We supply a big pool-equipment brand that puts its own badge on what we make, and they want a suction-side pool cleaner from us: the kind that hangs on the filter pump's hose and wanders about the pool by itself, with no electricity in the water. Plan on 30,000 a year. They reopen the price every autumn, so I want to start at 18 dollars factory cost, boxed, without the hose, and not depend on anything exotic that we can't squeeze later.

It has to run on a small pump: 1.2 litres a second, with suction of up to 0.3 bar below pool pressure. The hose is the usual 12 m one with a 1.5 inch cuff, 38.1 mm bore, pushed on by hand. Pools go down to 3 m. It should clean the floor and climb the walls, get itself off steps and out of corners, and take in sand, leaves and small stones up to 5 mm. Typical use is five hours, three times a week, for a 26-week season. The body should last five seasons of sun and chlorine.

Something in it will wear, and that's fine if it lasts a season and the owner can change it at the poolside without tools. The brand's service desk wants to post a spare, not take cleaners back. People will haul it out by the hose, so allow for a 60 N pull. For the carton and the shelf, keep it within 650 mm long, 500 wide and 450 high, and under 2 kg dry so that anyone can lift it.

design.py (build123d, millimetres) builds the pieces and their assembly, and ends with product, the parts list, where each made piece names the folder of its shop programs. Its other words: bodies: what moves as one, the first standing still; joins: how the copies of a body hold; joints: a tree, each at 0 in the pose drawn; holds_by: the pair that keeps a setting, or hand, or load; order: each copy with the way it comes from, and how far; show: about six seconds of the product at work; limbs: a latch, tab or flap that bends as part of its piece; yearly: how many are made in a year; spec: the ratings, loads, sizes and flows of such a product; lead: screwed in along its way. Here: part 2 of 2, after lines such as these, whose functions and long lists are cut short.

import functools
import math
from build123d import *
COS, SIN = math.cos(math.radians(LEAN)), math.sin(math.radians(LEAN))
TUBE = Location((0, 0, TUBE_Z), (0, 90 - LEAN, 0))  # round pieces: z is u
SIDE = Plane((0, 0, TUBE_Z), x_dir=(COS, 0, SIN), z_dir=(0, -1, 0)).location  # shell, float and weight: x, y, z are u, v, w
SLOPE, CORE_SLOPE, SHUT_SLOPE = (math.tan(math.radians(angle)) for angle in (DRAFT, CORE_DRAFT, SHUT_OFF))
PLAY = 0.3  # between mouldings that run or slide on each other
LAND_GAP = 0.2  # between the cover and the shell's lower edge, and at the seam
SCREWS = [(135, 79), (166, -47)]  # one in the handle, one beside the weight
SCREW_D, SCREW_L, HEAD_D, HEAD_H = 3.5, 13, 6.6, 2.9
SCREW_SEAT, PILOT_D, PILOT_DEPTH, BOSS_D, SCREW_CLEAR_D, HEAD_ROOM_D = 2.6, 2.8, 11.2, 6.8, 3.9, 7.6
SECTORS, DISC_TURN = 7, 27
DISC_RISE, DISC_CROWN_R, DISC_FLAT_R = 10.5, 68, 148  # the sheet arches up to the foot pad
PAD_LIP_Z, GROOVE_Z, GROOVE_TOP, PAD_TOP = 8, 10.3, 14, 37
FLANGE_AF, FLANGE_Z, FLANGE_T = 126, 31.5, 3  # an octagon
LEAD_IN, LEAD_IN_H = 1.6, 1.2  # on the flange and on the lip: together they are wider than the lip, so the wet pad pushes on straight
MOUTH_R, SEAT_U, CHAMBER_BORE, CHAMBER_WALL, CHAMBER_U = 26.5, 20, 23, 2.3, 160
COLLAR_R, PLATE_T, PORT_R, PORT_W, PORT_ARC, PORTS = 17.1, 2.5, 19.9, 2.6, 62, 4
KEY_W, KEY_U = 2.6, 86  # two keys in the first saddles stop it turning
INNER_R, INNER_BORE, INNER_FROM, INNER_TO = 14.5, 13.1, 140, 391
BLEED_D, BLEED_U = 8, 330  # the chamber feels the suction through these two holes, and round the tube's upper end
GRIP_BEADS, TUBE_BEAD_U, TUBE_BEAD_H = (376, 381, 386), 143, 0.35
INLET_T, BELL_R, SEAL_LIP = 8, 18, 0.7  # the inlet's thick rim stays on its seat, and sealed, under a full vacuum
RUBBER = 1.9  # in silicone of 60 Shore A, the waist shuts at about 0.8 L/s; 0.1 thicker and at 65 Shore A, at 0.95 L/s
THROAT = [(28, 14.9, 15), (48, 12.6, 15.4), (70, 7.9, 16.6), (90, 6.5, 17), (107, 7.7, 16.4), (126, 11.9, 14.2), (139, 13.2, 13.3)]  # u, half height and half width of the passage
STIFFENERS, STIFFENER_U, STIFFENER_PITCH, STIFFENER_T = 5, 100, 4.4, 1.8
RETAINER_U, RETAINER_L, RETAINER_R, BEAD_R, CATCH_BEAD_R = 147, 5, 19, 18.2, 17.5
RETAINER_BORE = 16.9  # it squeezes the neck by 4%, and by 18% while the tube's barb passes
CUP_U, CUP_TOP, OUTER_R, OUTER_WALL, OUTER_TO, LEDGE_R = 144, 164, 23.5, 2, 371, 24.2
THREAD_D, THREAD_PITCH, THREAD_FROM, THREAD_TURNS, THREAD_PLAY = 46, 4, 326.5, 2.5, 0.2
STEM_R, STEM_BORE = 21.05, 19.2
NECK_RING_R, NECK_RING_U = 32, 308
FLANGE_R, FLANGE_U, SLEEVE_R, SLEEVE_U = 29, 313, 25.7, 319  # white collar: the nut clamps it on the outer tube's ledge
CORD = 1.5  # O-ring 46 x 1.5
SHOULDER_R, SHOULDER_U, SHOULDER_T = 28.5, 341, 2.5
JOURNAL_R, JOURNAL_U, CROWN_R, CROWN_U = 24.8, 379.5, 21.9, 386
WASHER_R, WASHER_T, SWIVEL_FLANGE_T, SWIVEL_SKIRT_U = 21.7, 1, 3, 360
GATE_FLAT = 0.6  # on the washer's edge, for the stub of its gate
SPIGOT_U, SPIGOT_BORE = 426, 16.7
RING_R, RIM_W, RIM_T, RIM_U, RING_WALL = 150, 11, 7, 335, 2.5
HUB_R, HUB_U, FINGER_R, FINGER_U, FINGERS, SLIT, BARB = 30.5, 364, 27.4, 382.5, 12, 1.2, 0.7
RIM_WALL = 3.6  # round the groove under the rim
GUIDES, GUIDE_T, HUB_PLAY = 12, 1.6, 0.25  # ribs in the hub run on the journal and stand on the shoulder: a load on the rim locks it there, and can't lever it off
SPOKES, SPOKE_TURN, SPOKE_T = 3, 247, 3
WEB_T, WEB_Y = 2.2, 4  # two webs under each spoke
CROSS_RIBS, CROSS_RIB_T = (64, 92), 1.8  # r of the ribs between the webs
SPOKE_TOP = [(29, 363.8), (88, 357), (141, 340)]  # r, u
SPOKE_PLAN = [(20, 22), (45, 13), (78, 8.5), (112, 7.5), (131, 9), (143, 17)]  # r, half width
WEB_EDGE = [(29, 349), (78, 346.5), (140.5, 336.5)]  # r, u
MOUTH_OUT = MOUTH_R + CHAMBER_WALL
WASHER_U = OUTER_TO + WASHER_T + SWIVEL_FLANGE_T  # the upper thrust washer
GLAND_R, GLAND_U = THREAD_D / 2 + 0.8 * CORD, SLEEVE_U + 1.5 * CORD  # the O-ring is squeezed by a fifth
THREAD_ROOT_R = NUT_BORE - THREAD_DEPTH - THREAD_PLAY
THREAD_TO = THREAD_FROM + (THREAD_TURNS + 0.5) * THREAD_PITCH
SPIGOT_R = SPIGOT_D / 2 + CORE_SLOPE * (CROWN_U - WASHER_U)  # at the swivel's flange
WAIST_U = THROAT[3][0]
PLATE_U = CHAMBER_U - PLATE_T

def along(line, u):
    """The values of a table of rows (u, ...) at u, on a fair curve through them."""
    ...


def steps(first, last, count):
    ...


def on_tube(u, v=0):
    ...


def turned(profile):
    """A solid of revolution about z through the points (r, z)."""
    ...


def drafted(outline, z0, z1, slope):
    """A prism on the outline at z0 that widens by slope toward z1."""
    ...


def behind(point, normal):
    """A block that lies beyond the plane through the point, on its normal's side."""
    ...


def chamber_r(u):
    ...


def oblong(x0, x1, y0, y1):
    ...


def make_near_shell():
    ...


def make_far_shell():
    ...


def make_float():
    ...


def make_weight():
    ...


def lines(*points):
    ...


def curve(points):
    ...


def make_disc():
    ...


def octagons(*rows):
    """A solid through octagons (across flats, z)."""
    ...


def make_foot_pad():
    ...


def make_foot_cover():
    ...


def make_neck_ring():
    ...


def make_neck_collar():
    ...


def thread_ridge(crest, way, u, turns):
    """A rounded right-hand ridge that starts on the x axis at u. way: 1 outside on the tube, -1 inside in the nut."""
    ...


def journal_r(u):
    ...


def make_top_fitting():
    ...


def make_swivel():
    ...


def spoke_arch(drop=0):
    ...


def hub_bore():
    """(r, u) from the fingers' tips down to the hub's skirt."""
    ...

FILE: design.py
def make_deflector():
    low, inner = SHOULDER_U + SHOULDER_T, RING_R - RIM_W
    (r0, u0), (r1, u1) = SPOKE_TOP[0], SPOKE_TOP[-1]
    with BuildPart() as ring:
        with BuildSketch(Plane.XZ) as rim:  # a channel, open underneath
            Polygon((inner + 0.1, RIM_U), (RING_R, RIM_U), (RING_R - 0.3, RIM_U + RIM_T), (inner + 0.1, RIM_U + RIM_T), (inner, RIM_U + SPOKE_T), align=None)
            fillet(rim.vertices().group_by(Axis.Y)[-1].sort_by(Axis.X)[-1], 5.5)
            fillet(rim.vertices().group_by(Axis.Y)[-1].sort_by(Axis.X)[0], 3.5)
            with Locations((RING_R - RIM_W / 2, RIM_U - 0.5)):
                Ellipse(RIM_W / 2 - RIM_WALL, RIM_T - RIM_WALL + 0.3, mode=Mode.SUBTRACT)
        revolve(axis=Axis.Z)
        with BuildSketch(Plane.XZ):  # hub, and the collar of fingers that snaps over the top fitting
            Polygon((HUB_R - RING_WALL - 0.4, low), (HUB_R, low), (HUB_R + 0.2, HUB_U - SPOKE_T), (HUB_R, HUB_U), (FINGER_R, HUB_U), (FINGER_R - 0.4, FINGER_U - 0.8), (FINGER_R - 1.2, FINGER_U), *hub_bore(), align=None)
        revolve(axis=Axis.Z)
        top = HUB_U - SPOKE_T + 1
        sleeve = turned([(JOURNAL_R + HUB_PLAY + 0.5, low), (HUB_R - 1, low), (HUB_R - 1, top), (journal_r(top) + HUB_PLAY + 0.05, top), (JOURNAL_R + HUB_PLAY + 0.05, low + 0.8)])
        guide = sleeve & drafted(oblong(CROWN_R, HUB_R, -GUIDE_T / 2, GUIDE_T / 2), low - 1, HUB_U, CORE_SLOPE)
        with PolarLocations(0, GUIDES):
            add(guide)
        arch = Solid.revolve(Face(Wire([spoke_arch(), *lines((r1, u1), (r1, u1 - SPOKE_T)), spoke_arch(SPOKE_T), *lines((r0, u0 - SPOKE_T), (r0, u0))])), 360, Axis.Z)
        left, right = ([Vector(r, side * w, RIM_U) for r, w in SPOKE_PLAN] for side in (1, -1))
        plan = Face(Wire([Edge.make_spline(left), Edge.make_spline(right), Edge.make_line(left[0], right[0]), *Wire.make_polygon([left[-1], (RING_R, 0, RIM_U), right[-1]], close=False).edges()]))
        spoke = arch & Solid.extrude(plan, (0, 0, FINGER_U - RIM_U))
        under = [(r, u - SPOKE_T / 2) for r, u in SPOKE_TOP]
        side = Face(Wire([curve(WEB_EDGE), *lines(WEB_EDGE[-1], under[-1]), spoke_arch(SPOKE_T / 2), *lines(under[0], WEB_EDGE[0])]))
        web = Solid.extrude(side.moved(Location((0, -WEB_T, 0))), (0, 2 * WEB_T, 0)) & drafted([(0, -WEB_T / 2), (RING_R, -WEB_T / 2), (RING_R, WEB_T / 2), (0, WEB_T / 2)], HUB_U, RIM_U, -CORE_SLOPE)
        between_webs = Solid.extrude(side.moved(Location((0, -WEB_Y, 0.5))), (0, 2 * WEB_Y, 0))
        cross_ribs = [between_webs & drafted(oblong(r - CROSS_RIB_T / 2, r + CROSS_RIB_T / 2, -2 * WEB_Y, 2 * WEB_Y), HUB_U, RIM_U, -CORE_SLOPE) for r in CROSS_RIBS]
        with PolarLocations(0, SPOKES):
            add([spoke, Pos(0, WEB_Y) * web, Pos(0, -WEB_Y) * web, *cross_ribs])
        with PolarLocations(0, FINGERS, 180 / FINGERS):
            add(drafted([(CROWN_R, -SLIT / 2), (HUB_R, -SLIT / 2), (HUB_R, SLIT / 2), (CROWN_R, SLIT / 2)], HUB_U + 2, FINGER_U + 1, CORE_SLOPE), mode=Mode.SUBTRACT)
    return ring.part


def make_chamber():
    """The foot's flange and the leaning chamber, cored from the mouth up to the port plate."""
    upright, low = TUBE.inverse(), -60
    with BuildPart() as chamber:
        with BuildSketch(Plane.XZ):
            step = SEAT_U + CHAMBER_WALL
            Polygon((0, low), (MOUTH_OUT + CORE_SLOPE * (step - low), low), (MOUTH_OUT, step), (chamber_r(step), step), (chamber_r(CHAMBER_U), CHAMBER_U - 0.5), (chamber_r(CHAMBER_U) - 0.5, CHAMBER_U), (0, CHAMBER_U), align=None)
        revolve(axis=Axis.Z)
        add(drafted(oblong(-KEY_W / 2, KEY_W / 2, 0.3 - MOUTH_OUT, MOUTH_OUT - 0.3), SEAT_U, KEY_U, -CORE_SLOPE))
        add(upright * octagons((FLANGE_AF - 2 * LEAD_IN, FLANGE_Z), (FLANGE_AF, FLANGE_Z + LEAD_IN_H), (FLANGE_AF, FLANGE_Z + FLANGE_T)))
        add(upright * behind((0, 0, FLANGE_Z), (0, 0, -1)), mode=Mode.SUBTRACT)
        add(chamber_core(), mode=Mode.SUBTRACT)
    return chamber.part


def chamber_core():
    """Mouth, seat, chamber, the collar for the diaphragm's neck and the four ports."""
    low, top = -62, chamber_r(PLATE_U) - CHAMBER_WALL
    with BuildPart() as core:
        with BuildSketch(Plane.XZ):
            Polygon((0, low), (MOUTH_R + CORE_SLOPE * (SEAT_U - low), low), (MOUTH_R, SEAT_U), (CHAMBER_BORE, SEAT_U), (top, PLATE_U), (COLLAR_R + 0.8, PLATE_U), (COLLAR_R + 0.05, PLATE_U + 1), (COLLAR_R, CHAMBER_U), (0, CHAMBER_U), align=None)
        revolve(axis=Axis.Z)
        with BuildSketch(Plane.XY.offset(PLATE_U)):
            for k in range(PORTS):
                SlotArc(Edge.make_circle(PORT_R, start_angle=(k + 0.5) * 360 / PORTS - PORT_ARC / 2, end_angle=(k + 0.5) * 360 / PORTS + PORT_ARC / 2), PORT_W)
        extrude(amount=PLATE_T)
    return core.part


def outer_tube_bore():
    """(r, u) from the cup to the stem."""
    bore = OUTER_R - OUTER_WALL
    return [(chamber_r(CUP_U) + 0.5, CUP_U), (chamber_r(CUP_U) + 0.03, CUP_U + 0.6), (chamber_r(CHAMBER_U) + 0.03, CHAMBER_U), (PORT_R + PORT_W / 2 + 0.5, CHAMBER_U), (bore, CUP_TOP - 1),
            (STEM_BORE - 0.15, SWIVEL_SKIRT_U - 3), (STEM_BORE, OUTER_TO - 0.4), (STEM_BORE + 0.4, OUTER_TO)]


def make_outer_tube():
    cup, seat, ledge = chamber_r(CUP_U) + OUTER_WALL + 0.1, THREAD_D / 2, NECK_RING_U + LAND_GAP
    with BuildPart() as tube:
        with BuildSketch(Plane.XZ):
            Polygon(*outer_tube_bore(), (STEM_R - 0.3, OUTER_TO), (STEM_R, OUTER_TO - 0.5), (STEM_R, THREAD_TO + 2), (THREAD_ROOT_R, THREAD_TO), (THREAD_ROOT_R, GLAND_U + 3), (seat, GLAND_U + 1), (seat, ledge), (LEDGE_R, ledge),
                    (LEDGE_R, ledge - 2), (OUTER_R, ledge - 3), (OUTER_R, CUP_TOP), (cup - 1.5, CUP_TOP), (cup, CUP_TOP - 1.5), (cup, CUP_U), align=None)
        revolve(axis=Axis.Z)
        add(thread_ridge(seat, 1, THREAD_FROM, THREAD_TURNS))
    return tube.part


def tube_barb():
    """(r, u) of the barb that the diaphragm's neck closes over."""
    return [(INNER_R, TUBE_BEAD_U - 2), (INNER_R + TUBE_BEAD_H, TUBE_BEAD_U + 2), (INNER_R + TUBE_BEAD_H, TUBE_BEAD_U + 3), (INNER_R, TUBE_BEAD_U + 3.4)]


def inner_tube_bore():
    """(r, u): cored from both ends."""
    half = (INNER_TO - INNER_FROM) / 2
    return [(INNER_BORE, INNER_FROM), (INNER_BORE - CORE_SLOPE * half, INNER_FROM + half), (INNER_BORE, INNER_TO)]


def make_inner_tube():
    with BuildPart() as tube:
        with BuildSketch(Plane.XZ):
            Polygon(*inner_tube_bore()[::-1], (INNER_R - 0.3, INNER_FROM), *tube_barb(), (INNER_R, INNER_TO - 0.4), (INNER_R - 0.4, INNER_TO), align=None)
            with Locations(*[(INNER_R - 0.3, u) for u in GRIP_BEADS]):  # a wet hand pulls it home by these
                Circle(0.9)
        revolve(axis=Axis.Z)
        with Locations(Plane.XZ * Pos(0, BLEED_U)):
            Cylinder(BLEED_D / 2, 3 * INNER_R, mode=Mode.SUBTRACT)
    return tube.part


def throat(wall, first, last):
    return Solid.make_loft([Wire.make_ellipse(half + wall, high + wall, Plane((0, 0, u), x_dir=(0, 1, 0))) for u in steps(first, last, 12) for high, half in [along(THROAT, u)]])


@functools.cache
def diaphragm_bodies():
    """Outside and passage of the diaphragm."""
    first, last, mouth, neck = THROAT[0][0], THROAT[-1][0], SEAT_U - INLET_T, COLLAR_R - 0.1
    with BuildPart() as outside:
        add(throat(RUBBER, first, last))
        with BuildSketch(Plane.XZ):
            # the inlet's rim has a lip a little larger than the mouth, and seals in it and on the seat
            Polygon((0, mouth), (MOUTH_R - PLAY, mouth), (MOUTH_R - 0.1, SEAT_U - 5), (MOUTH_R + SEAL_LIP, SEAT_U - 3), (MOUTH_R - PLAY, SEAT_U - 1), (MOUTH_R - PLAY, SEAT_U), (CHAMBER_BORE - PLAY, SEAT_U),
                    (CHAMBER_BORE - 1, SEAT_U + 2), (BEAD_R, first), (BEAD_R - 0.6, first + 2), (0, first + 2), align=None)
            # the neck: a groove for the retaining ring, and one for the chamber's collar
            Polygon((0, last - 2), (neck - 0.6, last - 2), (neck, TUBE_BEAD_U), (BEAD_R, RETAINER_U - 2), (BEAD_R, RETAINER_U), (neck, RETAINER_U), (neck, RETAINER_U + RETAINER_L), (CATCH_BEAD_R, RETAINER_U + RETAINER_L), (BEAD_R + 0.2, PLATE_U),
                    (neck, PLATE_U), (neck, CHAMBER_U), (CATCH_BEAD_R, CHAMBER_U), (CATCH_BEAD_R, CHAMBER_U + 1), (neck - 1, CHAMBER_U + 5), (0, CHAMBER_U + 5), align=None)
        revolve(axis=Axis.Z)
        cone = turned([(0, STIFFENER_U), (8, STIFFENER_U), (neck - 2.5, STIFFENER_U + 16), (neck - 1, last - 1), (0, last - 1)])
        with GridLocations(0, STIFFENER_PITCH, 1, STIFFENERS):  # ribs keep the outlet from folding in
            plates = Box(2 * BEAD_R, STIFFENER_T, 2 * CHAMBER_U, mode=Mode.PRIVATE)
        add([plate & cone for plate in plates.solids()])
    with BuildPart() as passage:
        add(throat(0, first - 1, last + 1.5))
        with BuildSketch(Plane.XZ):
            Polygon((0, mouth), (BELL_R, mouth), (THROAT[0][2] + 1, SEAT_U - 2), (THROAT[0][2] + 0.4, first), (0, first), align=None)
            Polygon((0, INNER_FROM), (INNER_R, INNER_FROM), *tube_barb(), (INNER_R, CHAMBER_U + 5), (0, CHAMBER_U + 5), align=None)
        revolve(axis=Axis.Z)
    return outside.part, passage.part


def make_diaphragm():
    outside, passage = diaphragm_bodies()
    with BuildPart() as diaphragm:
        add(outside)
        add(passage, mode=Mode.SUBTRACT)
    return diaphragm.part


def make_retaining_ring():
    with BuildPart() as ring:
        with BuildSketch(Plane.XZ) as section:
            Polygon((RETAINER_BORE + 0.05, RETAINER_U), (RETAINER_R, RETAINER_U), (RETAINER_R - 0.1, RETAINER_U + RETAINER_L), (RETAINER_BORE, RETAINER_U + RETAINER_L), align=None)
            chamfer(section.vertices().sort_by(Axis.X)[1], 0.4)
        revolve(axis=Axis.Z)
    return ring.part


def make_thrust_washer():
    with BuildPart() as washer:
        with BuildSketch():
            Circle(WASHER_R)
            Circle(SPIGOT_R + 0.2, mode=Mode.SUBTRACT)
            with Locations((WASHER_R, 0)):
                Rectangle(2 * GATE_FLAT, WASHER_R, mode=Mode.SUBTRACT)
        extrude(amount=WASHER_T)
    return washer.part


def make_o_ring():
    with BuildPart() as ring:
        Torus((THREAD_D + CORD) / 2, CORD / 2)
    return ring.part


def make_screw():
    with BuildPart() as screw:
        with BuildSketch(Plane.XZ) as section:
            Polygon((0, -SCREW_L), (0.35, -SCREW_L), (SCREW_D / 2, 0.8 * SCREW_D - SCREW_L), (SCREW_D / 2, 0), (HEAD_D / 2, 0), (HEAD_D / 2, HEAD_H), (0, HEAD_H), align=None)
            fillet(section.vertices().group_by(Axis.Y)[-1].sort_by(Axis.X)[-1], 1.3)
        revolve(axis=Axis.Z)
        with BuildSketch(Plane.XY.offset(HEAD_H)):
            Rectangle(3.6, 0.8)
            Rectangle(0.8, 3.6)
        extrude(amount=-1.8, mode=Mode.SUBTRACT)
    return screw.part


if __name__ == "__main__":
    washer, screw = make_thrust_washer(), make_screw()
    assembly = Compound(children=[
        TUBE * make_chamber(),  # Chamber-1
        TUBE * make_outer_tube(),  # Outer tube-1
        SIDE * make_near_shell(),  # Near shell-1
        SIDE * make_far_shell(),  # Far shell-1
        SIDE * make_float(),  # Float-1
        SIDE * make_weight(),  # Weight-1
        *[SIDE * Location((u, v, -SCREW_SEAT), (180, 0, 0)) * screw for u, v in SCREWS],  # Shell screw
        TUBE * make_neck_ring(),  # Neck ring-1
        TUBE * make_neck_collar(),  # Neck collar-1
        TUBE * make_inner_tube(),  # Inner tube-1
        TUBE * make_diaphragm(),  # Diaphragm-1
        TUBE * make_retaining_ring(),  # Retaining ring-1
        TUBE * Pos(0, 0, (SLEEVE_U + GLAND_U) / 2) * make_o_ring(),  # O-ring-1
        *[TUBE * Pos(0, 0, u) * washer for u in (OUTER_TO, WASHER_U)],  # Thrust washer
        TUBE * make_swivel(),  # Swivel-1
        TUBE * make_top_fitting(),  # Top fitting-1
        TUBE * Rot(0, 0, SPOKE_TURN) * make_deflector(),  # Deflector ring-1
        Location() * make_foot_pad(),  # Foot pad-1
        Location() * make_foot_cover(),  # Foot cover-1
        Rot(0, 0, DISC_TURN) * make_disc(),  # Finned disc-1
    ])

BLUE, DISC_BLUE, WHITE, GREY = "#16338a plastic", "#0f449c plastic", "white plastic", "#3d3a38 plastic"
UP_TUBE, DOWN_TUBE = [COS, 0, SIN], [-COS, 0, -SIN]
PINCH = math.degrees(math.atan((THROAT[3][1] - 0.5) / (WAIST_U - THROAT[1][0])))  # the diaphragm's walls all but meet

product = {
    "name": "Suction-side pool cleaner",
    "yearly": 30000,
    "pieces": {
        "Chamber": {"folder": "chamber", "material": "ABS", "finish": GREY},
        "Outer tube": {"folder": "outer_tube", "material": "ABS", "finish": GREY},
        "Near shell": {"folder": "near_shell", "material": "ASA", "finish": BLUE},
        "Far shell": {"folder": "far_shell", "material": "ASA", "finish": BLUE},
        "Float": {"folder": "float", "material": "foam", "finish": "white foam"},
        "Weight": {"folder": "weight", "material": "zinc", "finish": "dark grey paint"},
        "Shell screw": {"bought": "TAPPING 3.5x13", "material": "stainless steel 316", "finish": "stainless steel"},
        "Neck ring": {"folder": "neck_ring", "material": "ASA", "finish": BLUE},
        "Neck collar": {"folder": "neck_collar", "material": "ASA", "finish": WHITE},
        "Inner tube": {"folder": "inner_tube", "material": "ABS", "finish": "#1f6fd0 plastic"},
        "Diaphragm": {"folder": "diaphragm", "material": "silicone", "finish": "#e3c25a rubber"},
        "Retaining ring": {"folder": "retaining_ring", "material": "acetal (POM)", "finish": "black plastic"},
        "O-ring": {"bought": "ORING 46x1.5", "material": "rubber EPDM", "finish": "black rubber"},
        "Thrust washer": {"folder": "thrust_washer", "material": "HDPE", "finish": WHITE},
        "Swivel": {"folder": "swivel", "material": "ASA", "finish": WHITE},
        "Top fitting": {"folder": "top_fitting", "material": "acetal (POM)", "finish": WHITE},
        "Deflector ring": {"folder": "deflector_ring", "material": "PP", "finish": BLUE},
        "Foot pad": {"folder": "foot_pad", "material": "TPU", "finish": WHITE},
        "Foot cover": {"folder": "foot_cover", "material": "ASA", "finish": BLUE},
        "Finned disc": {"folder": "finned_disc", "material": "TPU", "finish": DISC_BLUE},
    },
    "bodies": {"body": ["Chamber-1"], "disc": ["Finned disc-1"], "deflector": ["Deflector ring-1"], "swivel": ["Swivel-1"]},
    "joins": [
        ["Outer tube-1", "Chamber-1", "weld"],  # solvent welded in its taper socket, like a pipe
        ["Far shell-1", "Near shell-1", "snap"],
        ["Retaining ring-1", "Diaphragm-1", "snap"],
        ["Inner tube-1", "Diaphragm-1", "snap"],
        ["Diaphragm-1", "Chamber-1", "snap"],
        ["Top fitting-1", "Thrust washer-1", "snap"],
        ["Top fitting-1", "Thrust washer-2", "snap"],
        ["Deflector ring-1", "Top fitting-1", "snap"],
        ["Foot pad-1", "Chamber-1", "snap"],
        ["Foot cover-1", "Near shell-1", "snap"],
        ["Foot cover-1", "Far shell-1", "snap"],
    ],
    # No axis has a motor: the pool's pump draws 1.2 L/s through the hose, and there is no cable, board or sensor.
    # Floor, wall and hose turn the three joints. The hose, its weight and the skimmer's regulator are left out
    "joints": [
        {"name": "disc", "type": "hinge", "on": "body", "moves": "disc", "at": [0, 0, DISC_RISE], "axis": [0, 0, 1], "holds_by": "load"},
        {"name": "deflector", "type": "hinge", "on": "body", "moves": "deflector", "at": on_tube(HUB_U), "axis": UP_TUBE, "holds_by": "load"},
        {"name": "swivel", "type": "hinge", "on": "body", "moves": "swivel", "at": on_tube(WASHER_U), "axis": UP_TUBE, "holds_by": "load"},
    ],
    "limbs": [
        {"name": name, "of": "Diaphragm-1", "box": [[min(side, side * 20), -11, THROAT[1][0]], [max(side, side * 20), 11, STIFFENER_U]], "at": [side * (THROAT[1][1] + RUBBER / 2), 0, THROAT[1][0]], "axis": [0, -side, 0], "range": [0, PINCH]}
        for name, side in (("upper wall", -1), ("lower wall", 1))
    ],
    # To change the diaphragm, the owner unscrews the top fitting, which keeps ring, swivel and washers, pushes the inner tube down and draws it out through the foot pad.
    "order": [
        {"put": ["Near shell-1"]},
        {"group": "valve", "steps": [{"put": ["Diaphragm-1"]}, {"put": ["Retaining ring-1"], "from": UP_TUBE, "travel": 25}, {"put": ["Inner tube-1"], "from": UP_TUBE, "travel": 35}]},  # wet, and held by the ring
        {"group": "drive tube", "steps": [
            {"put": ["Chamber-1"]},
            {"put": ["Outer tube-1"], "from": UP_TUBE, "travel": 30},
            {"put": ["@valve"], "from": DOWN_TUBE, "travel": 460},
            {"put": ["Foot pad-1"], "from": [0, 0, -1], "travel": 20},
        ]},
        {"put": ["@drive tube"], "from": [0, 1, 0], "travel": 160},
        {"put": ["Float-1", "Weight-1"], "from": [0, 1, 0], "travel": 40},
        {"put": ["Far shell-1"], "from": [0, 1, 0], "travel": 90},
        {"put": ["Neck ring-1"], "from": UP_TUBE, "travel": 105},
        {"put": ["Shell screw-1", "Shell screw-2"], "from": [0, 1, 0], "travel": 45},
        {"put": ["Neck collar-1"], "from": UP_TUBE, "travel": 95},
        {"put": ["O-ring-1"], "from": UP_TUBE, "travel": 80},
        {"put": ["Thrust washer-1"], "from": UP_TUBE, "travel": 30},
        {"put": ["Swivel-1"], "from": UP_TUBE, "travel": 40},
        {"put": ["Thrust washer-2"], "from": UP_TUBE, "travel": 60},
        {"put": ["Top fitting-1"], "path": [[travel * way for way in UP_TUBE] for travel in (4 * THREAD_PITCH, 115)], "lead": THREAD_PITCH, "at": on_tube(THREAD_FROM)},  # its last turns snap the beads over the washers
        {"put": ["Foot cover-1"], "from": [-1, 0, 0], "travel": 130},
        {"put": ["Finned disc-1"], "from": [0, 0, -1], "travel": 40},  # hooked over the pad's front and stretched back
        {"put": ["Deflector ring-1"], "from": UP_TUBE, "travel": 100},
    ],
    # Each beat of the diaphragm jolts the cleaner on: the disc creeps round, the ring rolls along the wall and the hose unwinds.
    "show": [
        {"move": {"upper wall": PINCH * (k % 2), "lower wall": PINCH * (k % 2), "disc": 24 * k, "deflector": 45 * k, "swivel": -30 * k}, "seconds": 0.4}
        for k in range(1, 17)
    ],
    "spec": {
        "grams": 1700,
        "size": [570, 438, 387],
        "use": "outdoor, wet",
        "depth_m": 3,  # the deep end of a private pool
        "flows": [{"of": "water", "bar": 0.3, "in": [0, 0, GROOVE_Z], "out": on_tube(SPIGOT_U - 3), "bore": 12}],  # 0.3 bar under the pool's pressure, not over it
    },
}
